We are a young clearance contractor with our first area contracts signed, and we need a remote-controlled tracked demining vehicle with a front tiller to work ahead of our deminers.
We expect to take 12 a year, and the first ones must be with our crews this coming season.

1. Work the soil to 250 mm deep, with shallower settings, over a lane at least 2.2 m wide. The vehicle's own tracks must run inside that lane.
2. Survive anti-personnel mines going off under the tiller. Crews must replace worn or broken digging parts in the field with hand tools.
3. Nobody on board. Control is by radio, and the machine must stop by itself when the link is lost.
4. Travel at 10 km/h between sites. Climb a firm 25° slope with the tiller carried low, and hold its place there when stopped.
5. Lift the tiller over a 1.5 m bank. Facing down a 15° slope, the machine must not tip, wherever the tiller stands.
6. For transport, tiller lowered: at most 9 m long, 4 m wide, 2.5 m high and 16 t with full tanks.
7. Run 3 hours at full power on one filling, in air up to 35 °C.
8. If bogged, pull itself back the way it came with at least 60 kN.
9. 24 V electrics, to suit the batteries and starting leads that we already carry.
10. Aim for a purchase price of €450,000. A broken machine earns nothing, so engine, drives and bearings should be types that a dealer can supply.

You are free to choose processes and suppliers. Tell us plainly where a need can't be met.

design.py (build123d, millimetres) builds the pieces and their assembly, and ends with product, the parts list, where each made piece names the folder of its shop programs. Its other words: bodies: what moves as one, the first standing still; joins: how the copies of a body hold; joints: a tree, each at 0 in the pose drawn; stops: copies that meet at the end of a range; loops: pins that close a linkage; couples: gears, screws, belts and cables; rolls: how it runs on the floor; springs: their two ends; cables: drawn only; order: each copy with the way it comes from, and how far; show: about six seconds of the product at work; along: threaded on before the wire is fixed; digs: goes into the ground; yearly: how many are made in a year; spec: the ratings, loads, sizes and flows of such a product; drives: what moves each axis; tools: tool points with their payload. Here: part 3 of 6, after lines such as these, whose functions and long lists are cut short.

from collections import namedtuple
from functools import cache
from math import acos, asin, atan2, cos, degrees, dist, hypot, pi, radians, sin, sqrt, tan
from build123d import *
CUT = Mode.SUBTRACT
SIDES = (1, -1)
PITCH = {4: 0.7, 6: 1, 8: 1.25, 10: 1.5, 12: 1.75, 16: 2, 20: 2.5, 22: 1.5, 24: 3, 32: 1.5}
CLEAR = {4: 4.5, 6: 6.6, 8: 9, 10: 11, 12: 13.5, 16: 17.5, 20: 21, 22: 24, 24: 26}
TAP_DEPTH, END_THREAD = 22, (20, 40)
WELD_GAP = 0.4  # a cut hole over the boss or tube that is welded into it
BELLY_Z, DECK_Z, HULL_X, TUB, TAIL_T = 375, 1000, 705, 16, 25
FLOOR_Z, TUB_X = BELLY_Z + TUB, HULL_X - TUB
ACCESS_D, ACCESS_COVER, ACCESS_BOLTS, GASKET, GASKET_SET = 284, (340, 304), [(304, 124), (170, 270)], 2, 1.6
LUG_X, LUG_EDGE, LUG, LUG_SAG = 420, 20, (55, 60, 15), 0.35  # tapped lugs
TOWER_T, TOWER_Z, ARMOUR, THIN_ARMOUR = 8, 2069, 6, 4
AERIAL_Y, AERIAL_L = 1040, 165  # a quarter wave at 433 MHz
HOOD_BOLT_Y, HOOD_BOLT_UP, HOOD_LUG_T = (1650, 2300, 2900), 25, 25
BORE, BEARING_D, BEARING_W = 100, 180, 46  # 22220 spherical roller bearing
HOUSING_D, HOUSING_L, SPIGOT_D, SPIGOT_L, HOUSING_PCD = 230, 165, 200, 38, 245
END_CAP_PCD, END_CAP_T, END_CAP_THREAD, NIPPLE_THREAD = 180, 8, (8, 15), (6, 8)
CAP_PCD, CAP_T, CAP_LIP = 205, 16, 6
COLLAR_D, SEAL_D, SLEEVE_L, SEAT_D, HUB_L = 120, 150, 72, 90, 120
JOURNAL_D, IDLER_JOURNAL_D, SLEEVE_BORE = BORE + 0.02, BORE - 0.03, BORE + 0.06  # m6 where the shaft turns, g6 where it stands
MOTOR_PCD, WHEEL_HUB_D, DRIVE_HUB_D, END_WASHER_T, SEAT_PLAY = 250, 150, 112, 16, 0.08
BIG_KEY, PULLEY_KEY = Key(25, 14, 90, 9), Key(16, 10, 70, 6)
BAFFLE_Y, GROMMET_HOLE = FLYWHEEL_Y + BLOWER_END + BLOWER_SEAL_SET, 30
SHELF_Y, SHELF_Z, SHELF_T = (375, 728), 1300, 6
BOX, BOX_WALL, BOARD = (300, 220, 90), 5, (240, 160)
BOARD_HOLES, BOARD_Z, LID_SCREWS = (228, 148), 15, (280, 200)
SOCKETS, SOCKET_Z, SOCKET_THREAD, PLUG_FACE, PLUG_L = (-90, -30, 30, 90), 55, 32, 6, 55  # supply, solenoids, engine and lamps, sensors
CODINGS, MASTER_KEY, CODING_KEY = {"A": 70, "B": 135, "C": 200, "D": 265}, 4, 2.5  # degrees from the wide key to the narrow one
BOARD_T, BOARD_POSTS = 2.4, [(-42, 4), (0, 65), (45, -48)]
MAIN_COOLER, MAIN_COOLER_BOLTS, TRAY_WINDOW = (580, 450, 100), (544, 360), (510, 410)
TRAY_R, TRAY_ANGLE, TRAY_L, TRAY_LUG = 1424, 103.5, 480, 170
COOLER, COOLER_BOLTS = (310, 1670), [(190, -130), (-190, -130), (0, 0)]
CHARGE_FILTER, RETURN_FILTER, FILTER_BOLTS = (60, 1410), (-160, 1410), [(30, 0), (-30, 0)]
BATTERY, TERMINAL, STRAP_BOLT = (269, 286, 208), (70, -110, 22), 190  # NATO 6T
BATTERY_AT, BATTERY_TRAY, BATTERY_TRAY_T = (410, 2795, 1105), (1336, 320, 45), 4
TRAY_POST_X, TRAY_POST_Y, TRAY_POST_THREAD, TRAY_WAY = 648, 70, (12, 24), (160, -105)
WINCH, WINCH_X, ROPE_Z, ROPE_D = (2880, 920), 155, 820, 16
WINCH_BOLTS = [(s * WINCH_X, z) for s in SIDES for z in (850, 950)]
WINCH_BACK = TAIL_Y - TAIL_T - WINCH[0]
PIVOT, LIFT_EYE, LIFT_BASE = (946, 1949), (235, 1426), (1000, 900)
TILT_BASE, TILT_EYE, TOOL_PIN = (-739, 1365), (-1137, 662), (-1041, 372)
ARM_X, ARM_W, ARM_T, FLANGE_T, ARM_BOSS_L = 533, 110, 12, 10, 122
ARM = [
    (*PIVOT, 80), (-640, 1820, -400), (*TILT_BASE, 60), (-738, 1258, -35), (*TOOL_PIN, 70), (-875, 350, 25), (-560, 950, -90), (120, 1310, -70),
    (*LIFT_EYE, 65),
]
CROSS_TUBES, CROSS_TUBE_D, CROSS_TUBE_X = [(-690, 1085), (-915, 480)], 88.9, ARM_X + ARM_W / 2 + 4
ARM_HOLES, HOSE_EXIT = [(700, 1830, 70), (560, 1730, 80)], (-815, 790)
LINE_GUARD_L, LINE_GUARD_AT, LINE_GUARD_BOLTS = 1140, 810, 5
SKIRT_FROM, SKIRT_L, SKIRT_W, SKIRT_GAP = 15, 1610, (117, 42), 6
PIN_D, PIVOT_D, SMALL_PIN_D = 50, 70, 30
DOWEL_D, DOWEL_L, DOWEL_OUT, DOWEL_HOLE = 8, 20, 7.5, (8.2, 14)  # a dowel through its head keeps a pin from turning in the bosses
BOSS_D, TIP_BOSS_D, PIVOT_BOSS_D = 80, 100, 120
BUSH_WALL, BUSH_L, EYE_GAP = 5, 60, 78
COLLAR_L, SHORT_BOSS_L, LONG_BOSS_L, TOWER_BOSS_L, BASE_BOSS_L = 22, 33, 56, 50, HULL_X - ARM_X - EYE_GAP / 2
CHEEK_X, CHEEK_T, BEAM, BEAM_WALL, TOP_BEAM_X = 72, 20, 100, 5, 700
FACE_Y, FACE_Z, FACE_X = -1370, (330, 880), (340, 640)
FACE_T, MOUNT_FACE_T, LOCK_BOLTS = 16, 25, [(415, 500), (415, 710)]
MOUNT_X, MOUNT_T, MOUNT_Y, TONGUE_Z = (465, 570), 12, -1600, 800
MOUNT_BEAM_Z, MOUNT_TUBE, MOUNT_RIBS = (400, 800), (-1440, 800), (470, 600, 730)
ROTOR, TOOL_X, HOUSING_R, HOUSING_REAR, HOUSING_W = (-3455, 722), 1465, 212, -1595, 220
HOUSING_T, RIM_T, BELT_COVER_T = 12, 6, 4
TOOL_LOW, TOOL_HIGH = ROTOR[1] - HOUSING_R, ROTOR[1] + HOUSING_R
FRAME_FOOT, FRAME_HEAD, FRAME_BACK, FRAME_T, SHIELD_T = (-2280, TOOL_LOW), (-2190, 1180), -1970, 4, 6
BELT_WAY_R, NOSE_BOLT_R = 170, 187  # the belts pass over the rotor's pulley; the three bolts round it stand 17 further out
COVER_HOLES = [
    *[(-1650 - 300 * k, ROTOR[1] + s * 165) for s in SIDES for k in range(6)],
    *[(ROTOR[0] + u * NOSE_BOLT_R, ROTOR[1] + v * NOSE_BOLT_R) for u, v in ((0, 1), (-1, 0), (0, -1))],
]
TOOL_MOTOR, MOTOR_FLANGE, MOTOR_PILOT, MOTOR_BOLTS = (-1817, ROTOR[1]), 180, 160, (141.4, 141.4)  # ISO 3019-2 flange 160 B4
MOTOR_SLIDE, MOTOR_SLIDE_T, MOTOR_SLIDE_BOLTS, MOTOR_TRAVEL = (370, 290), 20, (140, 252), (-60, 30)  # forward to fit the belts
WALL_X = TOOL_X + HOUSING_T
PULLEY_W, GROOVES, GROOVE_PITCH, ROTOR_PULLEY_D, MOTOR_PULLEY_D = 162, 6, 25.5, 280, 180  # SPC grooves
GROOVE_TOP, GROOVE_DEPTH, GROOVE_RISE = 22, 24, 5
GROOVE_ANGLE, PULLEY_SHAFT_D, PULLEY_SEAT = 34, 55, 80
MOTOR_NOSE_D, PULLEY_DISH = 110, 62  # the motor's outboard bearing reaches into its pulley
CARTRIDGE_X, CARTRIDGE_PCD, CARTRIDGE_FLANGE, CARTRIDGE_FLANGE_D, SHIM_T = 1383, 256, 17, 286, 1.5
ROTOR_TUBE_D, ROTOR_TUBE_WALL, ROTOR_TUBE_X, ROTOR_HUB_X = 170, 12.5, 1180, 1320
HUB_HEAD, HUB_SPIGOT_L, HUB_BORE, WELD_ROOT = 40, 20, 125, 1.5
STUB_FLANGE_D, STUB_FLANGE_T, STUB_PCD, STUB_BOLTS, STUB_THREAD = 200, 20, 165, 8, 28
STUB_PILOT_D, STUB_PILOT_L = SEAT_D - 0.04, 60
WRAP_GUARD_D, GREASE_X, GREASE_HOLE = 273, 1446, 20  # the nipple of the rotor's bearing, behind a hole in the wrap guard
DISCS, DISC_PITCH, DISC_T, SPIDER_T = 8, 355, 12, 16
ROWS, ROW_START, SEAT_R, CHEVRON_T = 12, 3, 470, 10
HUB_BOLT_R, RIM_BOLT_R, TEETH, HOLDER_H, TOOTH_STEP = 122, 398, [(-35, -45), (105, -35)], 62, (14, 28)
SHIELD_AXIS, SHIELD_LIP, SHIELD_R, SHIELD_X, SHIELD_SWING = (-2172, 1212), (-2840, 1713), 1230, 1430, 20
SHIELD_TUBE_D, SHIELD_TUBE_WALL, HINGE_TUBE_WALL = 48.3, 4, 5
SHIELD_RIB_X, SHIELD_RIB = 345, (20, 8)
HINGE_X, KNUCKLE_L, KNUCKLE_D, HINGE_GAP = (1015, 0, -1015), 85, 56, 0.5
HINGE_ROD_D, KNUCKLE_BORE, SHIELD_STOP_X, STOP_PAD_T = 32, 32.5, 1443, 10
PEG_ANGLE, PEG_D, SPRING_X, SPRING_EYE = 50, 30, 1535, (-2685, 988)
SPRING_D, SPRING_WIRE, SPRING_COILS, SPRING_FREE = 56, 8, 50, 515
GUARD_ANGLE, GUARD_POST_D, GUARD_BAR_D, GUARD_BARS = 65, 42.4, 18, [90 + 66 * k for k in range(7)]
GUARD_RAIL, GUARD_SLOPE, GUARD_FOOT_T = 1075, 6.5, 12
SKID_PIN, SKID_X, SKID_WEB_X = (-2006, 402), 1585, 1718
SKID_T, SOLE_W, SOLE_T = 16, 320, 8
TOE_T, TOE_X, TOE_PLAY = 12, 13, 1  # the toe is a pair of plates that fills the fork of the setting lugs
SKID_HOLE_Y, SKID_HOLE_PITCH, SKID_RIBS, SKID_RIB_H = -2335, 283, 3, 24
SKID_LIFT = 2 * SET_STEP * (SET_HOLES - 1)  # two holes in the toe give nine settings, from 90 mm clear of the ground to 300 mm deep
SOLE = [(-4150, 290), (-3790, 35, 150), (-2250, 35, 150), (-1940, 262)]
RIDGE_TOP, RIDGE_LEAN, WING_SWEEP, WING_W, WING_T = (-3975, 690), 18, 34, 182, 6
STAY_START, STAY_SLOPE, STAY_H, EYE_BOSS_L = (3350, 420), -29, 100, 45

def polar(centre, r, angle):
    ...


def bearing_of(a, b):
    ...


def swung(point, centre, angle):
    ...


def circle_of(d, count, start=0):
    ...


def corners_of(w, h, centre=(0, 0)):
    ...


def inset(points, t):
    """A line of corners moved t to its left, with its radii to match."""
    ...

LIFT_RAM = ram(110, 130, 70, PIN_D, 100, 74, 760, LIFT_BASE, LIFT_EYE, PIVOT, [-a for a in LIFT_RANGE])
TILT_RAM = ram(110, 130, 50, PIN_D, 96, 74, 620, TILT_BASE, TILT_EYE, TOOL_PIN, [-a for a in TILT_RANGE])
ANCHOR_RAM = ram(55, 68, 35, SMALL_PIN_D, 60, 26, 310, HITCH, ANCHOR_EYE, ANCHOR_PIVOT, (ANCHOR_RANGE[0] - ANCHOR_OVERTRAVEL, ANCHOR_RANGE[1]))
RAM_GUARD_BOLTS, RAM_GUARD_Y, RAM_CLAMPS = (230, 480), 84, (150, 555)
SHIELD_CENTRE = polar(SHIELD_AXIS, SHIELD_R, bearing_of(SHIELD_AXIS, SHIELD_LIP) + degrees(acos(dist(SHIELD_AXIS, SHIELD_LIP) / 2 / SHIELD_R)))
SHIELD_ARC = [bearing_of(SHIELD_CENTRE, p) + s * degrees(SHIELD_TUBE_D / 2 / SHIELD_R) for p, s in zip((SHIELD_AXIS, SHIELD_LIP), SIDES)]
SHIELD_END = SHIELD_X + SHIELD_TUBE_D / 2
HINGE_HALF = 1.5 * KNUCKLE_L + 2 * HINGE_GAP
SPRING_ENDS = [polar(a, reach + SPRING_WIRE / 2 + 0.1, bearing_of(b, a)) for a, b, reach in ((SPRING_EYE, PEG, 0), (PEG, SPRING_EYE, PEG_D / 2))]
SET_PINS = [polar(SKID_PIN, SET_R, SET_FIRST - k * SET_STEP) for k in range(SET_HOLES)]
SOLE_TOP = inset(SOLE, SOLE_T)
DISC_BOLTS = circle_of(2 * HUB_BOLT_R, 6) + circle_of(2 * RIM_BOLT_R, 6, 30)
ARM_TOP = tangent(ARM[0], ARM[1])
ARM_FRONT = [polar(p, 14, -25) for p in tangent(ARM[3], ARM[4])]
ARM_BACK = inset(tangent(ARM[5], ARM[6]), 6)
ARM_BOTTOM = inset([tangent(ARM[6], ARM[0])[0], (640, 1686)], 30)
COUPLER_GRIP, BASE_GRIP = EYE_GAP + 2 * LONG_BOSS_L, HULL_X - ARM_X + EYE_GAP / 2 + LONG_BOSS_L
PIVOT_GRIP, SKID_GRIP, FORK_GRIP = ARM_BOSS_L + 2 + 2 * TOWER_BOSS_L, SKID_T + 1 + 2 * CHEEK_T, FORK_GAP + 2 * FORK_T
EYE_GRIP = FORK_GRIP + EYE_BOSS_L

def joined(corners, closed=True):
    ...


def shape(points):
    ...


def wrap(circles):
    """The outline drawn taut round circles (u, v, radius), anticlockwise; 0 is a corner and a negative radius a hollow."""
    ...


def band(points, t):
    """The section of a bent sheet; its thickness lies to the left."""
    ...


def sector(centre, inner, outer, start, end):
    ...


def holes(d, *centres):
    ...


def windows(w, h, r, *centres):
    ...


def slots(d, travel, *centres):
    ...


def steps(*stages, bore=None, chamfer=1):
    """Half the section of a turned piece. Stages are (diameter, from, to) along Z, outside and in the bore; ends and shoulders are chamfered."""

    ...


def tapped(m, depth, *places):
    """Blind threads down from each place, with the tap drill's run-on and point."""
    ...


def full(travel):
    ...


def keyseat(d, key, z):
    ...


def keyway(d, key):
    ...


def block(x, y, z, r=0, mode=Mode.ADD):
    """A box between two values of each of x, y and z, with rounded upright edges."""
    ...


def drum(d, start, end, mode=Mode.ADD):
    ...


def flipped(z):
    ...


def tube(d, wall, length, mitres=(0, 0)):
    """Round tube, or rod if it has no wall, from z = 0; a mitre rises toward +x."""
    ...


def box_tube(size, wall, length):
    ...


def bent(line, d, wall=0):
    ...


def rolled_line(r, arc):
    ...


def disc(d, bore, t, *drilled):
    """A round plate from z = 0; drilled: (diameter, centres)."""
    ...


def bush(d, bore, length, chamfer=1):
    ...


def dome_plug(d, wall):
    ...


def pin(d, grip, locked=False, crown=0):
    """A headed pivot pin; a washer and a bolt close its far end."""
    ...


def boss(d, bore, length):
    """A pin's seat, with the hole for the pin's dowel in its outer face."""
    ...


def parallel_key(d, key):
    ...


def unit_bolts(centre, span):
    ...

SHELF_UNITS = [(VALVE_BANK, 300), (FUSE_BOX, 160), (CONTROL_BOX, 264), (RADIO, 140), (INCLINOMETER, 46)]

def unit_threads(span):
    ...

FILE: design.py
def make_aerial():
    with BuildPart() as part:
        revolve(steps((16, -25, -ARMOUR - 2), (22, -ARMOUR - 2, 0), (36, 0, 10), (18, 10, 40), (8, 40, AERIAL_L), chamfer=0), Axis.Z)
    return part.part


def make_inclinometer():
    with BuildPart() as part:
        block((-35, 35), (-25, 25), (0, 30), 6)
        drum(14, (0, 0, 15), (0, 40, 15))  # socket
        unit_threads(SHELF_UNITS[4][1])
    return part.part


def make_control_box():
    w, d = BOX[0] / 2, BOX[1] / 2
    with BuildPart() as part:
        block((-w, w), (-d, d), (0, BOX[2]), 10)
        block((BOX_WALL - w, w - BOX_WALL), (BOX_WALL - d, d - BOX_WALL), (BOX_WALL, BOX[2]), 5, mode=CUT)
        with BuildSketch(Plane.XY.offset(BOARD_Z)):  # a ledge under the board's terminals
            RectangleRounded(BOARD[0] + 4, BOARD[1] + 4, 4)
            windows(BOARD[0] - 6, BOARD[1] - 6, 2, (0, 0))
        extrude(amount=1 - BOARD_Z)
        for centres, size, height in (
            (corners_of(*LID_SCREWS), 16, BOX[2]), (corners_of(*BOARD_HOLES) + BOARD_POSTS, 9, BOARD_Z),
            (unit_bolts((0, 0), SHELF_UNITS[2][1]), 18, 22),
        ):
            for x, y in centres:
                drum(size, (x, y, 1), (x, y, height))
        tapped(6, 14, *[(*p, BOX[2]) for p in corners_of(*LID_SCREWS)])
        tapped(4, 9, *[(*p, BOARD_Z) for p in corners_of(*BOARD_HOLES)])
        unit_threads(SHELF_UNITS[2][1])
        for x in SOCKETS:
            drum(SOCKET_THREAD, (x, d - BOX_WALL, SOCKET_Z), (x, d, SOCKET_Z), mode=CUT)
    return part.part


def box_lid(t, opening):
    with BuildPart() as part:
        with BuildSketch():
            RectangleRounded(*BOX[:2], 10)
            holes(CLEAR[6], *corners_of(*LID_SCREWS))
            if opening:
                windows(BOX[0] - 30, BOX[1] - 30, 15, (0, 0))
        extrude(amount=t)
    return part.part


def make_box_gasket():
    return box_lid(GASKET, True)


def make_box_lid():
    return box_lid(3, False)


def make_control_board():
    with BuildPart() as part:
        with BuildSketch():
            Rectangle(*BOARD)
            holes(4.3, *corners_of(*BOARD_HOLES))
        extrude(amount=BOARD_T)
    return part.part


def box_socket(coding):
    """The angle between its two keyways differs on each of the four, so that it takes only its own plug."""
    with BuildPart() as part:
        revolve(steps((SOCKET_THREAD, -8, 0), (44, 0, 4), (SOCKET_THREAD, 4, PLUG_FACE + 14), chamfer=0), Axis.Z)
        drum(24, (0, 0, PLUG_FACE), (0, 0, PLUG_FACE + 14), mode=CUT)
        for angle, w in ((0, MASTER_KEY), (CODINGS[coding], CODING_KEY)):
            with Locations(Pos(0, 0, PLUG_FACE) * Rot(0, 0, angle)):
                Box(14, w, 14, align=(Align.MIN, Align.CENTER, Align.MIN), mode=CUT)
    return part.part


def loom_plug(coding):
    with BuildPart() as part:
        revolve(steps((42, 0, 22), (30, 22, PLUG_L), chamfer=1.5), Axis.Z)
        drum(SOCKET_THREAD, (0, 0, 0), (0, 0, 14), mode=CUT)
        drum(23.6, (0, 0, 1), (0, 0, 14))
        for angle, w in ((0, MASTER_KEY), (CODINGS[coding], CODING_KEY)):
            with Locations(Pos(0, 0, 1) * Rot(0, 0, angle)):
                Box(13.6, w - 0.4, 13, align=(Align.MIN, Align.CENTER, Align.MIN))
    return part.part


def make_box_socket_a():
    return box_socket("A")


def make_box_socket_b():
    return box_socket("B")


def make_box_socket_c():
    return box_socket("C")


def make_box_socket_d():
    return box_socket("D")


def make_loom_plug_a():
    return loom_plug("A")


def make_loom_plug_b():
    return loom_plug("B")


def make_loom_plug_c():
    return loom_plug("C")


def make_loom_plug_d():
    return loom_plug("D")


def make_oil_cooler():
    """X runs along the hull, and Z in from the inner wall."""
    with BuildPart() as part:
        block((-210, 210), (-150, 150), (0, 65), 8)
        block((-200, 200), (-140, 140), (0, 15), 5, mode=CUT)  # its frame spreads the air to the wall's openings
        for x, y in COOLER_BOLTS:
            drum(30, (x, y, 0), (x, y, 15))
        revolve(steps((280, 65, 115), bore=[(260, 65, 115)], chamfer=0), Axis.Z)
        drum(110, (0, 0, 65), (0, 0, 125))
        tapped(10, 20, *[Pos(*p) * flipped(0) for p in COOLER_BOLTS])
    return part.part


def make_main_cooler():
    """It hangs under its tray; the fan draws the air in through the cowl."""
    (w, length, t), (open_w, open_l) = MAIN_COOLER, TRAY_WINDOW
    with BuildPart() as part:
        block((-w / 2, w / 2), (-length / 2, length / 2), (-t, 0), 8)
        block((-open_w / 2, open_w / 2), (-open_l / 2, open_l / 2), (-10, 0), 10, mode=CUT)
        revolve(steps((420, -t - 60, -t), bore=[(400, -t - 60, -t)], chamfer=0), Axis.Z)
        drum(140, (0, 0, -t), (0, 0, -t - 85))
        tapped(10, 22, *corners_of(*MAIN_COOLER_BOLTS))
    return part.part


def make_cooler_tray():
    with BuildPart() as part:
        with BuildSketch():
            RectangleRounded(2 * LUG_X + 32, TRAY_L, 10)
            windows(*TRAY_WINDOW, 10, (0, 0))
            holes(CLEAR[12], *corners_of(2 * LUG_X, 2 * TRAY_LUG))
            holes(CLEAR[10], *corners_of(*MAIN_COOLER_BOLTS))
        extrude(amount=SHELF_T)
    return part.part


def make_oil_filter():
    """X runs along the hull, Y up, and Z in from the inner wall."""
    with BuildPart() as part:
        block((-55, 55), (-30, 30), (0, 115), 8)
        add(Pos(0, 0, 65) * Rot(90, 0, 0) * Solid.revolve(steps((96, 30, 165), chamfer=8), 360, Axis.Z))
        tapped(10, 20, *[Pos(*p) * flipped(0) for p in FILTER_BOLTS])
    return part.part


def make_battery():
    with BuildPart() as part:
        block((-BATTERY[0] / 2, BATTERY[0] / 2), (-BATTERY[1] / 2, BATTERY[1] / 2), (0, BATTERY[2]), 8)
        for s in SIDES:
            drum(18, (s * TERMINAL[0], TERMINAL[1], BATTERY[2]), (s * TERMINAL[0], TERMINAL[1], BATTERY[2] + TERMINAL[2]))
    return part.part


def make_battery_tray():
    """It spans the tail above the winch. With the rear grille off, each battery slides along it to the middle and out."""
    length, width, flange = BATTERY_TRAY
    with BuildPart() as part:
        channel = [(width / 2, -flange), (width / 2, 0, 10), (-width / 2, 0, 10), (-width / 2, -flange)]
        extrude(Plane.YZ * band(channel, BATTERY_TRAY_T), length / 2, both=True)
        with Locations(*corners_of(2 * TRAY_POST_X, 2 * TRAY_POST_Y)):
            Hole(CLEAR[12] / 2, 10)
        with Locations(*[(s * TRAY_WAY[0], TRAY_WAY[1]) for s in SIDES]):
            Hole(GROMMET_HOLE / 2, 10)
    return part.part


def tray_post_blank():
    """The origin lies under the tray, on the bolt."""
    wall, deck = TUB_X - TRAY_POST_X, DECK_Z - BATTERY_AT[2] + BATTERY_TRAY_T
    with BuildPart() as part:
        outline = [(wall, deck - 70), (wall, deck), (22, 0), (-22, 0), (-22, -50), (wall - 25, deck - 70)]
        extrude(Plane.XZ * shape(outline), HOOD_LUG_T / 2, both=True)
    return part.part


def make_tray_post():
    with BuildPart() as part:
        add(tray_post_blank())
        tapped(*TRAY_POST_THREAD, (0, 0, 0))
    return part.part


def make_battery_frame():
    with BuildPart() as part:
        with BuildSketch():
            RectangleRounded(BATTERY[0] + 32, 2 * STRAP_BOLT + 50, 15)
            windows(BATTERY[0] + 0.6, BATTERY[1] + 0.6, 6, (0, 0))
            holes(12, (0, STRAP_BOLT), (0, -STRAP_BOLT))
        extrude(amount=LUG[2])
    return part.part


def make_battery_strap():
    foot, y, top = LUG[2], BATTERY[1] / 2 + 8, BATTERY[2]
    with BuildPart() as part:
        hat = [(-STRAP_BOLT - 20, foot), (-y + 2, foot, 10), (-y + 2, top, 5), (y - 2, top, 5), (y - 2, foot, 10), (STRAP_BOLT + 20, foot)]
        extrude(Plane.YZ * band(hat, 4), 25, both=True)
        with Locations((0, STRAP_BOLT), (0, -STRAP_BOLT)):
            Hole(CLEAR[12] / 2)
    return part.part


def panel_switch(knob, height):
    with BuildPart() as part:
        revolve(steps((19, -40, -TOWER_T - 2), (22, -TOWER_T - 2, 0), (44, 0, 6), (24, 6, 14), (knob, 14, height), chamfer=0), Axis.Z)
    return part.part


def make_stop_button():
    return panel_switch(40, 28)


def make_isolator():
    return panel_switch(34, 30)


def make_winch():
    """The origin lies on the drum's axis."""
    back, x = WINCH_BACK, WINCH_X
    with BuildPart() as part:
        for s in SIDES:
            extrude(Plane.YZ.offset(s * x) * wrap([(0, 0, 125), (back, -100, 0), (back, 70, 0)]), 25, both=True)
        drum(30, (-x, 142, 48), (x, 142, 48))
        drum(220, (x + 20, 0, 0), (x + 170, 0, 0))  # planetary gear
        drum(150, (-x - 20, 0, 0), (-x - 230, 0, 0))  # motor and brake
        drum(60.1, (-x - 15, 0, 0), (x + 15, 0, 0), mode=CUT)
        tapped(16, 30, *[Pos(u, back, z - WINCH[1]) * Rot(-90, 0, 0) for u, z in WINCH_BOLTS])
    return part.part


def make_winch_drum():
    end, flange, rope = WINCH_X + 14, WINCH_X - 26, WINCH_X - 40
    with BuildPart() as part:
        revolve(steps((60, -end, -flange), (260, -flange, -rope), (200, -rope, rope), (260, rope, flange), (60, flange, end), chamfer=0), Axis.Z)
    return part.part


# Cylinders


def ram_room(size):
    """Where the bore begins and ends, and the piston's length."""
    piston = 0.6 * size.bore
    top = size.barrel - 0.5 * size.bore
    return top - size.stroke - piston, top, piston


def ram_eye(size):
    drum(size.eye, (-size.width / 2, 0, 0), (size.width / 2, 0, 0))


def barrel(size, guarded=False):
    """Its pin lies on X, and Z runs toward the rod."""
    bottom, top, _ = ram_room(size)
    cap = 0.8 * size.eye
    with BuildPart() as part:
        ram_eye(size)
        block((-size.width / 2, size.width / 2), (-0.3 * size.eye, 0.3 * size.eye), (0, cap + 1))
        revolve(steps((size.outer, cap, size.barrel), chamfer=3), Axis.Z)
        block((-0.28 * size.outer, 0.28 * size.outer), (0, 0.72 * size.outer), (cap + 5, cap + 45))  # ports and load-holding valve
        for z in RAM_GUARD_BOLTS * guarded:
            drum(26, (0, 0, z), (0, RAM_GUARD_Y, z))
            tapped(10, 16, Pos(0, RAM_GUARD_Y, z) * Rot(-90, 0, 0))
        drum(size.bore, (0, 0, bottom), (0, 0, top), mode=CUT)
        drum(size.rod + 0.1, (0, 0, top), (0, 0, size.barrel), mode=CUT)
        drum(size.pin + 0.1, (-size.width, 0, 0), (size.width, 0, 0), mode=CUT)
    return part.part


def piston_rod(size):
    bottom, _, piston = ram_room(size)
    end, neck = bottom - size.closed, -0.7 * size.eye
    with BuildPart() as part:
        ram_eye(size)
        block((-size.width / 2, size.width / 2), (-0.3 * size.eye, 0.3 * size.eye), (neck - 1, 0))
        revolve(steps((size.bore - 0.1, end, end + piston), (size.rod, end + piston, neck), chamfer=0), Axis.Z)
        drum(size.pin + 0.1, (-size.width, 0, 0), (size.width, 0, 0), mode=CUT)
    return part.part


def make_lift_barrel():
    return barrel(LIFT_RAM)


def make_lift_rod():
    return piston_rod(LIFT_RAM)


def make_tilt_barrel():
    return barrel(TILT_RAM, guarded=True)


def make_tilt_rod():
    return piston_rod(TILT_RAM)


def make_anchor_barrel():
    return barrel(ANCHOR_RAM)


def make_anchor_rod():
    return piston_rod(ANCHOR_RAM)


def make_cylinder_guard():
    x, top = TILT_RAM.outer / 2 + 8, RAM_GUARD_Y + 4
    with BuildPart() as part:
        extrude(Pos(0, 0, 135) * band([(x, 35), (x, top, 10), (-x, top, 10), (-x, 35)], 4), 470)
        for z in RAM_GUARD_BOLTS:
            drum(CLEAR[10], (0, 0, z), (0, top, z), mode=CUT)
    return part.part


def make_hose_clamp():
    with BuildPart() as part:
        revolve(steps((TILT_RAM.outer + 1.6, -10, 10), bore=[(TILT_RAM.outer, -10, 10)], chamfer=0), Axis.Z)
    return part.part


# Arms


def arm_plate(inner):
    with BuildPart() as part:
        with BuildSketch(Plane.YZ):
            add(wrap(ARM))
            holes(PIVOT_BOSS_D + WELD_GAP, PIVOT)
            holes(TIP_BOSS_D + WELD_GAP, TOOL_PIN)
            holes(BOSS_D + WELD_GAP, LIFT_EYE, TILT_BASE)
            holes(CROSS_TUBE_D + WELD_GAP, *CROSS_TUBES)
            for y, z, d in ARM_HOLES:
                holes(d, (y, z))
            if inner:
                with Locations(HOSE_EXIT):
                    SlotOverall(330, 96, rotation=68, mode=CUT)
        extrude(amount=ARM_T / 2, both=True)
    return part.part


def make_arm_outer_plate():
    return arm_plate(False)


def make_arm_inner_plate():
    return arm_plate(True)


def line_guard_bolts():
    return [(0, (k - (LINE_GUARD_BOLTS - 1) / 2) * 260) for k in range(LINE_GUARD_BOLTS)]


def make_arm_top():
    with BuildPart() as part:
        block((-ARM_W / 2, ARM_W / 2), (0, dist(*ARM_TOP)), (-FLANGE_T, 0))
        with Locations((0, LINE_GUARD_AT)), Locations(*line_guard_bolts()):
            Hole(8 / 2)
    return part.part


def arm_flange(ends, short=(0, 0)):
    with BuildPart() as part:
        block((ARM_T - ARM_W / 2, ARM_W / 2 - ARM_T), (short[0], round(dist(*ends)) - short[1]), (0, FLANGE_T))
    return part.part


def make_arm_front():
    return arm_flange(ARM_FRONT, (20, 60))


def make_arm_back():
    return arm_flange(ARM_BACK)


def make_arm_bottom():
    return arm_flange(ARM_BOTTOM, (150, 0))


def make_arm_skirt():
    with BuildPart() as part:
        extrude(shape([(0, 0), (SKIRT_W[0], 0), (SKIRT_W[1], SKIRT_L), (0, SKIRT_L)]), ARMOUR / 2, both=True)
    return part.part


def line_guard(x, t):
    with BuildPart() as part:
        block(x, (-LINE_GUARD_L / 2, LINE_GUARD_L / 2), (-t / 2, t / 2))
        with Locations(*line_guard_bolts()):
            Hole(CLEAR[8] / 2)
    return part.part


def make_line_flap():
    return line_guard((-78, 28), 5)


def make_line_strip():
    return line_guard((-22, 28), 5)


def make_cross_tube():
    return tube(CROSS_TUBE_D, 12.5, 2 * CROSS_TUBE_X)


def make_pivot_boss():
    return bush(PIVOT_BOSS_D, PIVOT_D + 2 * BUSH_WALL, ARM_BOSS_L)


def make_pivot_bush():
    return bush(PIVOT_D + 2 * BUSH_WALL + 0.06, PIVOT_D, BUSH_L)


def make_tip_boss():
    return bush(TIP_BOSS_D, PIN_D + 2 * BUSH_WALL, ARM_BOSS_L)


def make_tip_bush():
    return bush(PIN_D + 2 * BUSH_WALL + 0.06, PIN_D, BUSH_L)


def make_pin_collar():
    return boss(BOSS_D, PIN_D, COLLAR_L)


def make_pivot_pin():
    return pin(PIVOT_D, PIVOT_GRIP, locked=True, crown=3)


def make_base_pin():
    return pin(PIN_D, BASE_GRIP, locked=True)


def make_arm_pin():
    return pin(PIN_D, ARM_BOSS_L, locked=True)


def make_coupler_pin():
    return pin(PIN_D, COUPLER_GRIP, locked=True)


def make_skid_pin():
    return pin(PIN_D, SKID_GRIP)


def make_anchor_pin():
    return pin(SMALL_PIN_D, FORK_GRIP)


def make_eye_pin():
    return pin(SMALL_PIN_D, EYE_GRIP)


def make_pin_washer():
    return disc(PIN_D + 24, CLEAR[16], 6)


def make_pin_dowel():
    return tube(DOWEL_D, 0, DOWEL_L)


def make_small_washer():
    return disc(SMALL_PIN_D + 16, CLEAR[10], 5)


# Coupler and the tiller's mount


def make_coupler_cheek():
    back, (low, high) = FACE_Y + FACE_T, FACE_Z
    with BuildPart() as part:
        with BuildSketch(Plane.YZ):
            add(wrap([(*TOOL_PIN, 72), (*TILT_EYE, 62), (back + BEAM, high - BEAM, 0), (back, high - BEAM, 0), (back, low, 0), (-1160, low, 30)]))
            windows(2 * BEAM, 2 * BEAM, 0, (back, low))
            holes(BOSS_D + WELD_GAP, TOOL_PIN, TILT_EYE)
        extrude(amount=CHEEK_T / 2, both=True)
    return part.part


def make_short_boss():
    return boss(BOSS_D, PIN_D, SHORT_BOSS_L)


def make_coupler_top_beam():
    return box_tube(BEAM, BEAM_WALL, 2 * TOP_BEAM_X)


def make_cross_beam():
    return box_tube(BEAM, BEAM_WALL, 2 * FACE_X[1])


def make_beam_cap():
    with BuildPart() as part:
        block((4 - BEAM / 2, BEAM / 2 - 4), (4 - BEAM / 2, BEAM / 2 - 4), (0, 4), 7)
    return part.part


def face_plate(hole, t):
    with BuildPart() as part:
        with BuildSketch(Plane.XZ):
            add(shape([(FACE_X[0], FACE_Z[0]), (FACE_X[1], FACE_Z[0]), (FACE_X[1], FACE_Z[1]), (FACE_X[0], FACE_Z[1])]))
            holes(hole, *LOCK_BOLTS)
        extrude(amount=t / 2, both=True)
    return part.part


def make_coupler_face():
    return face_plate(CLEAR[24], FACE_T)


def make_mount_face():
    return face_plate(24, MOUNT_FACE_T)


COUPLER_BEAM_Y, MOUNT_BEAM_Y = FACE_Y + FACE_T + BEAM / 2, MOUNT_Y + 70
TOP_BEAM, CROSS_BEAMS = (COUPLER_BEAM_Y, FACE_Z[1] - BEAM / 2), [(COUPLER_BEAM_Y, FACE_Z[0] + BEAM / 2), *[(MOUNT_BEAM_Y, z) for z in MOUNT_BEAM_Z]]


def make_mount_plate():
    back, top, claw = FACE_Y - MOUNT_FACE_T, FACE_Z[1], FACE_Y + FACE_T + BEAM + 0.5
    hook = [(back, top), (claw, top), (claw + 10, top - 35), (claw + 40, top - 35), (claw + 40, top + 50, 35), (-1480, top + 50, 60)]
    tongue = [(MOUNT_Y - 40, TONGUE_Z), (FRAME_BACK, TONGUE_Z), (FRAME_BACK, 540), (MOUNT_Y, 600, 40)]
    with BuildPart() as part:
        with BuildSketch(Plane.YZ):
            add(shape([(MOUNT_Y, FACE_Z[0]), (back, FACE_Z[0]), *hook, (MOUNT_Y, top), *tongue]))
            windows(BEAM + WELD_GAP, BEAM + WELD_GAP, 2 * BEAM_WALL, *[(MOUNT_BEAM_Y, z) for z in MOUNT_BEAM_Z])
        extrude(amount=MOUNT_T / 2, both=True)
    return part.part


def make_mount_tube():
    return tube(60.3, 5, 2 * MOUNT_X[0] - MOUNT_T)


def make_mount_rib():
    with BuildPart() as part:
        Box(60, FACE_Y - MOUNT_FACE_T - MOUNT_Y, 10)
    return part.part


# Tiller frame


FRAME_SLOPE = [FRAME_HEAD, FRAME_FOOT]
FRAME_TOP = FRAME_HEAD[1] + FRAME_T

HOUSING_OUT = TOOL_X + HOUSING_W


def make_lower_shield():
    with BuildPart() as part:
        extrude(Plane.YZ * band(FRAME_SLOPE, SHIELD_T), TOOL_X, both=True)
    return part.part


def make_shield_ring():
    return disc(540, 420, 8)


def make_frame_back():
    foot = FRAME_FOOT[0] + SHIELD_T / sin(radians(bearing_of(FRAME_FOOT, FRAME_HEAD))) + FRAME_T / tan(radians(bearing_of(FRAME_FOOT, FRAME_HEAD)))
    with BuildPart() as part:
        extrude(Plane.YZ * band([(foot, TOOL_LOW), (FRAME_BACK, TOOL_LOW, 18), (FRAME_BACK, FRAME_HEAD[1])], FRAME_T), TOOL_X, both=True)
    return part.part


def make_back_strap():
    with BuildPart() as part:
        block((-750, 750), (FRAME_BACK, FRAME_BACK + 10), (TONGUE_Z, TONGUE_Z + 80))
    return part.part


def make_frame_rib():
    """It fills the frame's box in line with a mount plate."""
    (y0, z0), (y1, z1) = inset(FRAME_SLOPE, SHIELD_T)
    back, floor, top = FRAME_BACK - FRAME_T, TOOL_LOW + FRAME_T, FRAME_HEAD[1]
    front = [(y0 + (z - z0) * (y1 - y0) / (z1 - z0), z) for z in (top, floor)]
    with BuildPart() as part:
        with BuildSketch(Plane.YZ):
            add(shape([*front, (back - 20, floor), (back, floor + 20), (back, top)]))
            holes(120, (-2110, 680), (-2090, 1000))
        extrude(amount=4, both=True)
    return part.part


def make_frame_top():
    half = [(TOOL_X + 8, -2205), (TOOL_X + 8, FRAME_BACK), (930, -1650)]
    with BuildPart() as part:
        extrude(shape([*half, *[(-x, y) for x, y in half[::-1]]]), FRAME_T)
    return part.part


def make_frame_end():
    with BuildPart() as part:
        outline = [(-2235, TOOL_HIGH), (FRAME_BACK + 8, TOOL_HIGH), (FRAME_BACK + 8, FRAME_HEAD[1]), (-2202, FRAME_HEAD[1])]
        extrude(Plane.YZ * shape(outline), 4, both=True)
    return part.part


def make_frame_gusset():
    with BuildPart() as part:
        extrude(Plane.XZ * shape([(0, 0), (200, 0), (200, 20), (20, 190), (0, 190)]), 6, both=True)
    return part.part


def housing_outline(margin=0):
    corner = 30 - margin
    return wrap([(*ROTOR, HOUSING_R - margin), (HOUSING_REAR - 30, TOOL_LOW + 30, corner), (HOUSING_REAR - 30, TOOL_HIGH - 30, corner)])


def make_housing_wall():
    travel, middle = full(MOTOR_TRAVEL), (TOOL_MOTOR[0] + sum(MOTOR_TRAVEL) / 2, TOOL_MOTOR[1])
    with BuildPart() as part:
        with BuildSketch(Plane.YZ):
            add(housing_outline())
            holes(HOUSING_D + 0.5, ROTOR)
            holes(12, *[(ROTOR[0] + u, ROTOR[1] + v) for u, v in circle_of(CARTRIDGE_PCD, 6)])
            windows(MOTOR_FLANGE + 4 + travel, MOTOR_FLANGE + 4, 15, middle)
            slots(CLEAR[16], travel, *corners_of(*MOTOR_SLIDE_BOLTS, middle))
        extrude(amount=HOUSING_T / 2, both=True)
    return part.part


RIM_JOINT = HOUSING_REAR - 90


def make_housing_rim():
    nose = [(RIM_JOINT, TOOL_HIGH), (ROTOR[0], TOOL_HIGH)], [(ROTOR[0], TOOL_LOW), (RIM_JOINT, TOOL_LOW)]
    with BuildPart() as part:
        with BuildSketch(Plane.YZ):
            add([band(nose[0], RIM_T), sector(ROTOR, HOUSING_R - RIM_T, HOUSING_R, 90, 270), band(nose[1], RIM_T)])
        extrude(amount=(HOUSING_W - HOUSING_T) / 2, both=True)
    return part.part


def make_housing_end():
    with BuildPart() as part:
        line = [(RIM_JOINT, TOOL_LOW), (HOUSING_REAR, TOOL_LOW, 30), (HOUSING_REAR, TOOL_HIGH, 30), (RIM_JOINT, TOOL_HIGH)]
        extrude(Plane.YZ * band(line, RIM_T), (HOUSING_W - HOUSING_T) / 2, both=True)
    return part.part


def make_housing_flange():
    with BuildPart() as part:
        with BuildSketch(Plane.YZ):
            add(housing_outline(RIM_T + 0.2))
            add(wrap([(*ROTOR, 148), (-1700, ROTOR[1] - 118, 30), (-1700, ROTOR[1] + 118, 30)]), mode=CUT)
            add(wrap([(*ROTOR, BELT_WAY_R), *[(ROTOR[0] + 270, ROTOR[1] + s * 140, 0) for s in (-1, 1)]]), mode=CUT)
            holes(12, *COVER_HOLES)
        extrude(amount=HOUSING_T / 2, both=True)
    return part.part


def make_belt_cover():
    with BuildPart() as part:
        with BuildSketch(Plane.YZ):
            add(housing_outline(14))
            holes(CLEAR[12], *COVER_HOLES)
        extrude(amount=BELT_COVER_T / 2, both=True)
    return part.part


def make_wrap_guard():
    """Z runs inward from the housing's wall."""
    with BuildPart() as part:
        add(tube(WRAP_GUARD_D, 8, TOOL_X - ROTOR_HUB_X - STUB_FLANGE_T))
        drum(GREASE_HOLE, (0, 0, TOOL_X - GREASE_X), (-WRAP_GUARD_D, 0, TOOL_X - GREASE_X), mode=CUT)
    return part.part


def make_setting_lug():
    with BuildPart() as part:
        with BuildSketch(Plane.YZ):
            add(wrap([(*SET_PINS[-1], 40), (*SET_PINS[0], 46), (ROTOR[0] - 170, ROTOR[1] - 60, 0), (ROTOR[0] - 20, TOOL_HIGH - 5, 0)]))
            holes(2 * HOUSING_R, ROTOR)
            holes(SMALL_PIN_D + 0.3, *SET_PINS)
        extrude(amount=CHEEK_T / 2, both=True)
    return part.part


SKID_SEAT, SKID_SEAT_X = TOOL_LOW - 12, 1606


def make_skid_seat():
    with BuildPart() as part:
        block((-145, 145), (SKID_PIN[0] - 125, SKID_PIN[0] + 105), (SKID_SEAT, TOOL_LOW))
    return part.part


def make_skid_lug():
    with BuildPart() as part:
        with BuildSketch(Plane.YZ):
            add(wrap([(*SKID_PIN, 55), (SKID_PIN[0] + 85, SKID_SEAT, 0), (SKID_PIN[0] - 100, SKID_SEAT, 0)]))
            holes(PIN_D + 0.3, SKID_PIN)
        extrude(amount=CHEEK_T / 2, both=True)
    return part.part


def make_spring_eye():
    """The spring's hook bears on the front edge of the hole's crown."""
    centre = (0, SPRING_EYE[1] - 15)
    with BuildPart() as part:
        with BuildSketch(Plane.XZ.offset(-SPRING_EYE[0])):
            add(wrap([(*centre, 26), (-34, TOOL_HIGH, 0), (34, TOOL_HIGH, 0)]))
            holes(30, centre)
        extrude(amount=-8)
    return part.part


def guard_point(across, along):
    """A point of the side guard, measured across and along its bars from the upper shield's centre."""
    return polar(polar(SHIELD_CENTRE, along, GUARD_ANGLE), across, GUARD_ANGLE - 90)


def guard_foot(across, z):
    return (z - guard_point(across, 0)[1]) / sin(radians(GUARD_ANGLE))


def guard_head(across):
    return GUARD_RAIL - across * tan(radians(GUARD_SLOPE))


GUARD_Z = TOOL_HIGH + GUARD_FOOT_T
GUARD_SILL, GUARD_FEET = GUARD_Z + 25, (10, 510)


def make_guard_frame():
    def outline(front, rear, z, rail):
        feet, heads = [(b, guard_foot(b, z)) for b in (front, rear)], [(b, guard_head(b) + rail) for b in (rear, front)]
        return shape([guard_point(*p) for p in feet + heads])

    with BuildPart() as part:
        with BuildSketch(Plane.YZ):
            add(outline(GUARD_POST_D / 2, 567, GUARD_Z, 22))
            add(outline(GUARD_POST_D / 2 + 20, 545, GUARD_SILL, 0), mode=CUT)
        extrude(amount=10, both=True)
    return part.part


def guard_bar(k):
    return tube(GUARD_BAR_D, 0, guard_head(GUARD_BARS[k]) - guard_foot(GUARD_BARS[k], GUARD_SILL), (90 - GUARD_ANGLE, -GUARD_SLOPE))


def make_guard_bar_a():
    return guard_bar(0)


def make_guard_bar_b():
    return guard_bar(1)


def make_guard_bar_c():
    return guard_bar(2)


def make_guard_bar_d():
    return guard_bar(3)


def make_guard_bar_e():
    return guard_bar(4)


def make_guard_bar_f():
    return guard_bar(5)


def make_guard_bar_g():
    return guard_bar(6)


def make_guard_post():
    top = sqrt((SHIELD_R - SHIELD_TUBE_D / 2) ** 2 - (GUARD_POST_D / 2) ** 2)
    return tube(GUARD_POST_D, 0, top - guard_foot(0, GUARD_Z), (90 - GUARD_ANGLE, 0))


def make_guard_foot():
    with BuildPart() as part:
        block((-60, 60), (-55, 55), (0, GUARD_FOOT_T), 8)
    return part.part


# Upper shield


def make_upper_shield():
    with BuildPart() as part:
        extrude(
            Plane.YZ * sector(SHIELD_CENTRE, SHIELD_R - THIN_ARMOUR / 2, SHIELD_R + THIN_ARMOUR / 2, *SHIELD_ARC), SHIELD_X - SHIELD_TUBE_D / 2,
            both=True,
        )
        for x in knuckle_places():
            notch = sector(SHIELD_CENTRE, SHIELD_R - 10, SHIELD_R + 10, SHIELD_ARC[0] - 1, SHIELD_ARC[0] + 0.4)
            extrude(Plane.YZ.offset(x) * notch, KNUCKLE_L / 2 + HINGE_GAP, both=True, mode=CUT)
    return part.part


def knuckle_places():
    return [x + s * (KNUCKLE_L + HINGE_GAP) for x in HINGE_X for s in SIDES]


def make_shield_rib():
    skin = SHIELD_R - THIN_ARMOUR / 2
    with BuildPart() as part:
        extrude(Plane.YZ * sector(SHIELD_CENTRE, skin - SHIELD_RIB[0], skin, SHIELD_ARC[0] + 0.2, SHIELD_ARC[1] - 0.2), SHIELD_RIB[1] / 2, both=True)
    return part.part


def make_shield_lip_tube():
    return tube(SHIELD_TUBE_D, SHIELD_TUBE_WALL, 2 * SHIELD_END)


def make_shield_side_tube():
    return bent(rolled_line(SHIELD_R, SHIELD_ARC), SHIELD_TUBE_D, SHIELD_TUBE_WALL)


def make_tube_plug():
    return dome_plug(SHIELD_TUBE_D, SHIELD_TUBE_WALL)


def make_long_hinge_tube():
    """The rod bears only in the knuckles, which are bored in line after welding; the tubes stand 3 clear of it."""
    return tube(SHIELD_TUBE_D, HINGE_TUBE_WALL, HINGE_X[0] - 2 * HINGE_HALF)


def make_end_hinge_tube():
    return tube(SHIELD_TUBE_D, HINGE_TUBE_WALL, SHIELD_END - HINGE_X[0] - HINGE_HALF)


def make_shield_knuckle():
    return bush(SHIELD_TUBE_D, KNUCKLE_BORE, KNUCKLE_L)


def make_frame_knuckle():
    return bush(KNUCKLE_D, KNUCKLE_BORE, KNUCKLE_L)


def make_hinge_rod():
    with BuildPart() as part:
        Cylinder(HINGE_ROD_D / 2, 2 * SHIELD_END - 2)
        tapped(10, TAP_DEPTH, (0, 0, SHIELD_END - 1), flipped(1 - SHIELD_END))
    return part.part


def make_shield_stop():
    sole = [swung((SHIELD_AXIS[0] + reach, FRAME_TOP + STOP_PAD_T + z), SHIELD_AXIS, SHIELD_SWING) for reach, z in ((65, 0), (90, 0), (90, 12))]
    with BuildPart() as part:
        with BuildSketch(Plane.YZ):
            add(shape([SHIELD_AXIS, polar(SHIELD_AXIS, SHIELD_TUBE_D / 2 + 2, -20), *sole, polar(SHIELD_AXIS, SHIELD_TUBE_D / 2 + 8, 68)]))
            holes(SHIELD_TUBE_D, SHIELD_AXIS)
        extrude(amount=10, both=True)
    return part.part


def make_stop_pad():
    with BuildPart() as part:
        block((-30, 30), (SHIELD_AXIS[0] + 45, SHIELD_AXIS[0] + 125), (0, STOP_PAD_T), 5)
    return part.part


def make_spring_peg():
    groove = SPRING_X - SHIELD_END
    with BuildPart() as part:
        revolve(steps((PEG_D, 0, groove + 30), (PEG_D + 6, groove + 30, groove + 38)), Axis.Z)
    return part.part


def make_shield_spring():
    length, r = dist(*SPRING_ENDS), (SPRING_D - SPRING_WIRE) / 2
    hook = r - SPRING_WIRE / 4
    with BuildPart() as part:
        add(Pos(0, 0, 2 * r) * tube(SPRING_D, SPRING_WIRE, length - 4 * r))
        for z, s in ((r, 1), (length - r, -1)):
            line = joined([[(-s * hook, z + s * (r + 2))], [(-s * hook, z), (0, z - s * hook), (s * hook, z)]], closed=False)
            add(Plane.XZ * bent(line, SPRING_WIRE / 2 - 0.02))
    return part.part


# Skids


def on_toe_slope(y):
    (y0, z0), (y1, z1) = SOLE_TOP[0], SOLE_TOP[1][:2]
    return y, z0 + (y - y0) * (z1 - z0) / (y1 - y0)


TOE_SLOPE = Plane((0, *SOLE_TOP[0]), (1, 0, 0), (0, *polar((0, 0), 1, bearing_of(SOLE[0], SOLE[1]) + 90)))
RIDGE = Vector(0, *polar((0, 0), 1, 270 - RIDGE_LEAN))


def wing_plane(s):
    """X runs out along the wing, and Y down the ridge."""
    outward = Vector(s * cos(radians(WING_SWEEP)), *polar((0, 0), sin(radians(WING_SWEEP)), -RIDGE_LEAN))
    root = Vector(s * WING_T / 2 * sin(radians(WING_SWEEP)), *RIDGE_TOP)
    return Plane(root, outward, outward.cross(RIDGE))


def down_to_sole(point):
    return (TOE_SLOPE.origin - point).dot(TOE_SLOPE.z_dir) / RIDGE.dot(TOE_SLOPE.z_dir)


def make_skid_sole():
    with BuildPart() as part:
        extrude(Plane.YZ * band(SOLE, SOLE_T), SOLE_W / 2, both=True)
        for s in SIDES:
            extrude(TOE_SLOPE * shape([(s * 35, 0), (s * SOLE_W / 2, 0), (s * SOLE_W / 2, 140)]), -SOLE_T, mode=CUT)
    return part.part


def make_skid_web():
    heel, toe = (SKID_PIN[0] + 70, SKID_SEAT), swung((SKID_PIN[0] - 105, SKID_SEAT), SKID_PIN, SKID_LIFT)
    with BuildPart() as part:
        with BuildSketch(Plane.YZ):
            add(shape([on_toe_slope(-3900), *SOLE_TOP[1:], heel, (SKID_PIN[0], SKID_SEAT - 24), toe, (-2290, 215, 200), (-3900, 215)]))
            holes(95, *[(SKID_HOLE_Y - SKID_HOLE_PITCH * k, 130) for k in range(2 * SKID_RIBS)])
            holes(PIN_D + 0.3, SKID_PIN)
        extrude(amount=SKID_T / 2, both=True)
    return part.part


def make_skid_rib():
    """It runs from the web across the sole."""
    reach = SKID_WEB_X - SKID_T / 2 - SKID_X + SOLE_W / 2
    with BuildPart() as part:
        extrude(Plane.XZ * shape([(0, 0), (0, SKID_RIB_H), (SKID_RIB_H - reach, SKID_RIB_H), (-reach, 8), (-reach, 0)]), SOLE_T / 2, both=True)
    return part.part


def make_skid_toe():
    """One of a pair, each welded behind its wing with the setting pin in place. Together they keep the skid from rolling over in a turn."""
    sweep = radians(WING_SWEEP)
    head = polar(RIDGE_TOP, WING_T / 2 * cos(sweep) + (TOE_X + TOE_T / 2) * tan(sweep), -RIDGE_LEAN)
    foot = polar(head, down_to_sole(Vector(0, *head)), 270 - RIDGE_LEAN)
    with BuildPart() as part:
        with BuildSketch(Plane.YZ):
            add(wrap([(*foot, 0), (*on_toe_slope(-3850), 0), (-3700, 270, -70), (-3763, 426, 55), (*SET_PINS[0], 40), (*head, 0)]))
            holes(SMALL_PIN_D + 0.3, SET_PINS[0])
            holes(SMALL_PIN_D + 0.3, swung(SET_PINS[0], SKID_PIN, SKID_LIFT / 2))
            holes(50, (-3763, 426))
            windows(40, 80, 6, (-3880, 340))
        extrude(amount=TOE_T / 2, both=True)
    return part.part


def make_skid_wing():
    plane = wing_plane(1)
    reach = [min(down_to_sole(plane.from_local_coords((x, 0, s * WING_T / 2))) for s in SIDES) for x in (0, WING_W)]
    with BuildPart() as part:
        extrude(shape([(0, 0), (WING_W, -40), (WING_W, reach[1]), (0, reach[0])]), WING_T / 2, both=True)
    return part.part


SET_LUG_X = TOE_X + TOE_T / 2 + TOE_PLAY + CHEEK_T / 2
SET_PIN_L = 2 * SET_LUG_X + CHEEK_T + 20
LINCH_AT, LINCH_D = 11 - SET_PIN_L, 8


def make_setting_pin():
    with BuildPart() as part:
        revolve(steps((SMALL_PIN_D, -SET_PIN_L, 0), (44, 0, 12), (22, 12, 22), chamfer=2), Axis.Z)
        drum(LINCH_D + 0.5, (0, -SMALL_PIN_D, LINCH_AT), (0, SMALL_PIN_D, LINCH_AT), mode=CUT)
    return part.part


def make_linch_pin():
    """Z runs up through the setting pin, and X toward that pin's tip."""
    r = SMALL_PIN_D / 2
    with BuildPart() as part:
        revolve(steps((LINCH_D, -r - 10, r), (13, r, r + 12), chamfer=0.8), Axis.Z)
        block((0, 14), (-2, 2), (r + 4.5, r + 7))
        add(Pos(12, 0, 1) * Rot(0, 90, 0) * bush(44, 36, 4))
    return part.part


# Rotor


def make_rotor_tube():
    return tube(ROTOR_TUBE_D, ROTOR_TUBE_WALL, 2 * ROTOR_TUBE_X)


def stub_bolts():
    return circle_of(STUB_PCD, STUB_BOLTS)


def make_rotor_hub():
    """Z runs inward from its outer face. Its neck carries the end disc, and is bevelled for a full-penetration butt weld to the tube, which the
    spigot backs. 30 kN of belt pull gives a stress range of 47 MPa there, under the fatigue limit of 52 (EN 1993-1-9, category 71)."""
    r, joint, bore = ROTOR_TUBE_D / 2, ROTOR_HUB_X - ROTOR_TUBE_X, ROTOR_TUBE_D / 2 - ROTOR_TUBE_WALL
    flange, spigot, end, pilot = STUB_FLANGE_D / 2, bore - 0.1, joint + HUB_SPIGOT_L, STUB_PILOT_L + 5
    head = [(flange - 1, 0), (flange, 1), (flange, HUB_HEAD - 1), (flange - 1, HUB_HEAD), (r + 5, HUB_HEAD), (r, HUB_HEAD + 12)]
    neck = [(r, joint - ROTOR_TUBE_WALL + WELD_ROOT), (bore + WELD_ROOT, joint), (spigot, joint), (spigot, end - 1), (spigot - 1, end)]
    inside = [(HUB_BORE / 2, end), (HUB_BORE / 2, pilot + 20), (SEAT_D / 2, pilot), (SEAT_D / 2, 1), (SEAT_D / 2 + 1, 0)]
    with BuildPart() as part:
        revolve(Plane.XZ * shape([*head, *neck, *inside]), Axis.Z)
        with Locations(*stub_bolts()):
            tapped(16, STUB_THREAD, flipped(0))
    return part.part


def make_disc_flange():
    return disc(300, ROTOR_TUBE_D + WELD_GAP, DISC_T, (CLEAR[16], circle_of(2 * HUB_BOLT_R, 6)))


def make_rotor_spider():
    with BuildPart() as part:
        with BuildSketch():
            Circle(165)
            with PolarLocations(0, 6, 30):
                add(shape([(120, -66), (295, -44, 60), (368, -90), (424, -72), (424, 72), (368, 90), (295, 44, 60), (120, 66)]))
            holes(ROTOR_TUBE_D + 1, (0, 0))
            holes(16, *DISC_BOLTS)
        extrude(amount=SPIDER_T)
    return part.part


def make_rotor_ring():
    seat = [(72, SEAT_R), (-37, SEAT_R), (-55, 442), (-144, 415)]
    with BuildPart() as part:
        with BuildSketch():
            add(shape([swung(p, (0, 0), 360 * k / ROWS) for k in range(ROWS) for p in seat]))
            holes(716, (0, 0))
            holes(CLEAR[16], *circle_of(2 * RIM_BOLT_R, 6, 30))
            holes(20, *circle_of(2 * RIM_BOLT_R, 6))
        extrude(amount=DISC_T)
    return part.part


def make_chevron():
    x = DISC_PITCH / 2 + DISC_T
    with BuildPart() as part:
        extrude(shape([(-x, -45), (0, -112), (x, -45), (x, 70), (x - 40, 70), (x - 70, 10, 60), (70 - x, 10, 60), (40 - x, 70), (-x, 70)]), CHEVRON_T)
        with Locations(*TEETH):
            Hole(CLEAR[16] / 2)
    return part.part


def holder_blank():
    """A step on its top backs the tooth for half its height, and takes the blow's moment off the bolt."""
    y, top = TOOTH_STEP[0], HOLDER_H + TOOTH_STEP[1] - 0.5
    with BuildPart() as part:
        outline = [(-28, 0), (42, 0), (32, 34, 30), (y + 12, top), (y, top), (y, HOLDER_H), (-20, HOLDER_H), (-20, 22, 30)]
        extrude(Plane.YZ * shape(outline), 12.5, both=True)
    return part.part


def make_tooth_holder():
    with BuildPart() as part:
        add(holder_blank())
        Hole(CLEAR[16] / 2)
    return part.part


def make_tooth():
    y, z = TOOTH_STEP
    with BuildPart() as part:
        extrude(Plane.YZ * shape([(-22, 0), (y, 0), (y, z), (20, z), (22, 46), (-34, 55), (-20, 24, 30)]), 21, both=True)
        block((-3, 3), (-40, -12), (30, 60), mode=CUT)  # between the two carbide tips
        tapped(16, 22, flipped(0))
    return part.part


# Rotor drive

CARTRIDGE_SEAT = WALL_X + SHIM_T - CARTRIDGE_X
ROTOR_BEARING_X = CARTRIDGE_X + CAP_LIP
NIPPLE_SEAT = Pos(-HOUSING_D / 2, 0, GREASE_X - CARTRIDGE_X) * Rot(0, -90, 0)


def make_rotor_cartridge():
    """Z runs outward from the cap's seat."""
    end, seat = CARTRIDGE_SEAT + CARTRIDGE_FLANGE, CAP_LIP + BEARING_W
    with BuildPart() as part:
        revolve(
            steps(
                (HOUSING_D, 0, CARTRIDGE_SEAT), (CARTRIDGE_FLANGE_D, CARTRIDGE_SEAT, end),
                bore=[(BEARING_D, 0, seat), (SEAL_D + 10, seat, end - 12), (SEAL_D, end - 12, end)],
            ),
            Axis.Z,
        )
        with Locations(*circle_of(CARTRIDGE_PCD, 6)):
            Hole(CLEAR[12] / 2)
        with Locations(*circle_of(CAP_PCD, 4, 45)):
            tapped(10, TAP_DEPTH, flipped(0))
        m, depth = NIPPLE_THREAD
        drum(m, NIPPLE_SEAT.position, (NIPPLE_SEAT * Pos(0, 0, -depth)).position, mode=CUT)
        drum(m - PITCH[m], NIPPLE_SEAT.position, (0, 0, GREASE_X - CARTRIDGE_X), mode=CUT)
    return part.part


def make_cartridge_shim():
    """Its thickness is chosen on fitting, to take up the welded frame's tolerance."""
    return disc(CARTRIDGE_FLANGE_D, HOUSING_D + 0.5, SHIM_T, (CLEAR[12], circle_of(CARTRIDGE_PCD, 6)))


PULLEY_HUB_X = ROTOR_BEARING_X + BEARING_W + SLEEVE_L
STUB_KEY, STUB_FACE = PULLEY_HUB_X + HUB_L / 2 - ROTOR_BEARING_X, ROTOR_HUB_X - ROTOR_BEARING_X


def make_rotor_stub():
    """Z runs outward from the bearing's shoulder. Its flange is bolted to the rotor's hub, and carries the bending and the torque."""
    collar, seat = STUB_FACE + STUB_FLANGE_T, BEARING_W + SLEEVE_L - 1
    stages = [(STUB_PILOT_D, STUB_FACE - STUB_PILOT_L, STUB_FACE), (STUB_FLANGE_D, STUB_FACE, collar), (COLLAR_D, collar, 0), (JOURNAL_D, 0, seat)]
    with BuildPart() as part:
        revolve(steps(*stages, (SEAT_D - SEAT_PLAY, seat, seat + HUB_L - 1)), Axis.Z)
        with Locations(*stub_bolts()):
            Hole(CLEAR[16] / 2)
        keyseat(SEAT_D, BIG_KEY, STUB_KEY)
        tapped(*END_THREAD, (0, 0, seat + HUB_L - 1))
    return part.part


def groove_places():
    return [PULLEY_W / 2 + (k - (GROOVES - 1) / 2) * GROOVE_PITCH for k in range(GROOVES)]


def vee(r, z, depth):
    narrow = GROOVE_TOP / 2 - depth * tan(radians(GROOVE_ANGLE / 2))
    return [(r, z - GROOVE_TOP / 2), (r - depth, z - narrow), (r - depth, z + narrow), (r, z + GROOVE_TOP / 2)]


def pulley(d, bore, key, inside):
    with BuildPart() as part:
        revolve(steps((d + 2 * GROOVE_RISE, 0, PULLEY_W), bore=inside), Axis.Z)
        for z in groove_places():
            revolve(Plane.XZ * shape(vee(d / 2 + GROOVE_RISE, z, GROOVE_DEPTH)), Axis.Z, mode=CUT)
        keyway(bore, key)
    return part.part


def make_rotor_pulley():
    return pulley(ROTOR_PULLEY_D, SEAT_D, BIG_KEY, [(SEAT_D, 0, HUB_L), (200, HUB_L, PULLEY_W)])


def make_motor_pulley():
    end = PULLEY_DISH + PULLEY_SEAT
    inside = [(MOTOR_NOSE_D + 4, 0, PULLEY_DISH), (PULLEY_SHAFT_D, PULLEY_DISH, end), (100, end, PULLEY_W)]
    return pulley(MOTOR_PULLEY_D, PULLEY_SHAFT_D, PULLEY_KEY, inside)


def make_pulley_key():
    return parallel_key(PULLEY_SHAFT_D, PULLEY_KEY)


def make_belt_set():
    """Six belts under one band, from the rotor's pulley at the origin to the motor's on +X."""
    wheels = [(0, 0, ROTOR_PULLEY_D / 2 + GROOVE_RISE), (TOOL_MOTOR[0] - ROTOR[0], 0, MOTOR_PULLEY_D / 2 + GROOVE_RISE)]
    places = groove_places()
    ribs = [p for z in places for p in vee(0, z, 18)]
    section = shape([(0.2, ribs[0][1]), *[(r or 0.2, z) for r, z in ribs[1:]], (3, ribs[-1][1]), (3, ribs[0][1])])
    with BuildPart() as part:
        line = wrap(wheels).outer_wire()
        start = line @ 0
        outward = (start - Vector(*min(wheels, key=lambda w: dist(w[:2], (start.X, start.Y)))[:2])).normalized()
        sweep(Plane(start, outward, outward.cross(Vector(0, 0, 1))) * section, path=line)
    return part.part


def make_motor_slide():
    """It carries the motor, and covers the wall's window wherever it is set."""
    with BuildPart() as part:
        with BuildSketch():
            RectangleRounded(*MOTOR_SLIDE, 10)
            holes(MOTOR_PILOT + 0.3, (0, 0))
            holes(16, *corners_of(*MOTOR_BOLTS), *corners_of(*MOTOR_SLIDE_BOLTS))
        extrude(amount=MOTOR_SLIDE_T)
    return part.part


MOTOR_SHOULDER = PULLEY_HUB_X + PULLEY_DISH - WALL_X


def make_rotor_motor():
    """Z runs outward from its flange's face."""
    half = MOTOR_FLANGE / 2
    with BuildPart() as part:
        revolve(steps((160, -170, -10), (MOTOR_PILOT, -10, 10), (MOTOR_NOSE_D, 10, MOTOR_SHOULDER - 4), chamfer=3), Axis.Z)
        block((-half, half), (-half, half), (-20, 0), 15)
        block((-52, 52), (-70, 70), (-215, -165), 10)  # port block with relief valves and speed pickup
        drum(65.1, (0, 0, -60), (0, 0, MOTOR_SHOULDER), mode=CUT)
        drum(90, (0, 0, -80), (0, 0, -59.9), mode=CUT)
        with Locations(*corners_of(*MOTOR_BOLTS)):
            Hole(18 / 2, 20)
    return part.part


def make_rotor_motor_shaft():
    end = MOTOR_SHOULDER + PULLEY_SEAT - 2
    with BuildPart() as part:
        revolve(steps((89, -79.8, -60.1), (65, -60.1, MOTOR_SHOULDER), (PULLEY_SHAFT_D, MOTOR_SHOULDER, end), chamfer=0), Axis.Z)
        keyseat(PULLEY_SHAFT_D, PULLEY_KEY, MOTOR_SHOULDER + PULLEY_SEAT / 2)
        tapped(16, 32, (0, 0, end))
    return part.part


# Ground anchor


def on_stay(along, across):
    return polar(polar(STAY_START, along, STAY_SLOPE), across, STAY_SLOPE + 90)
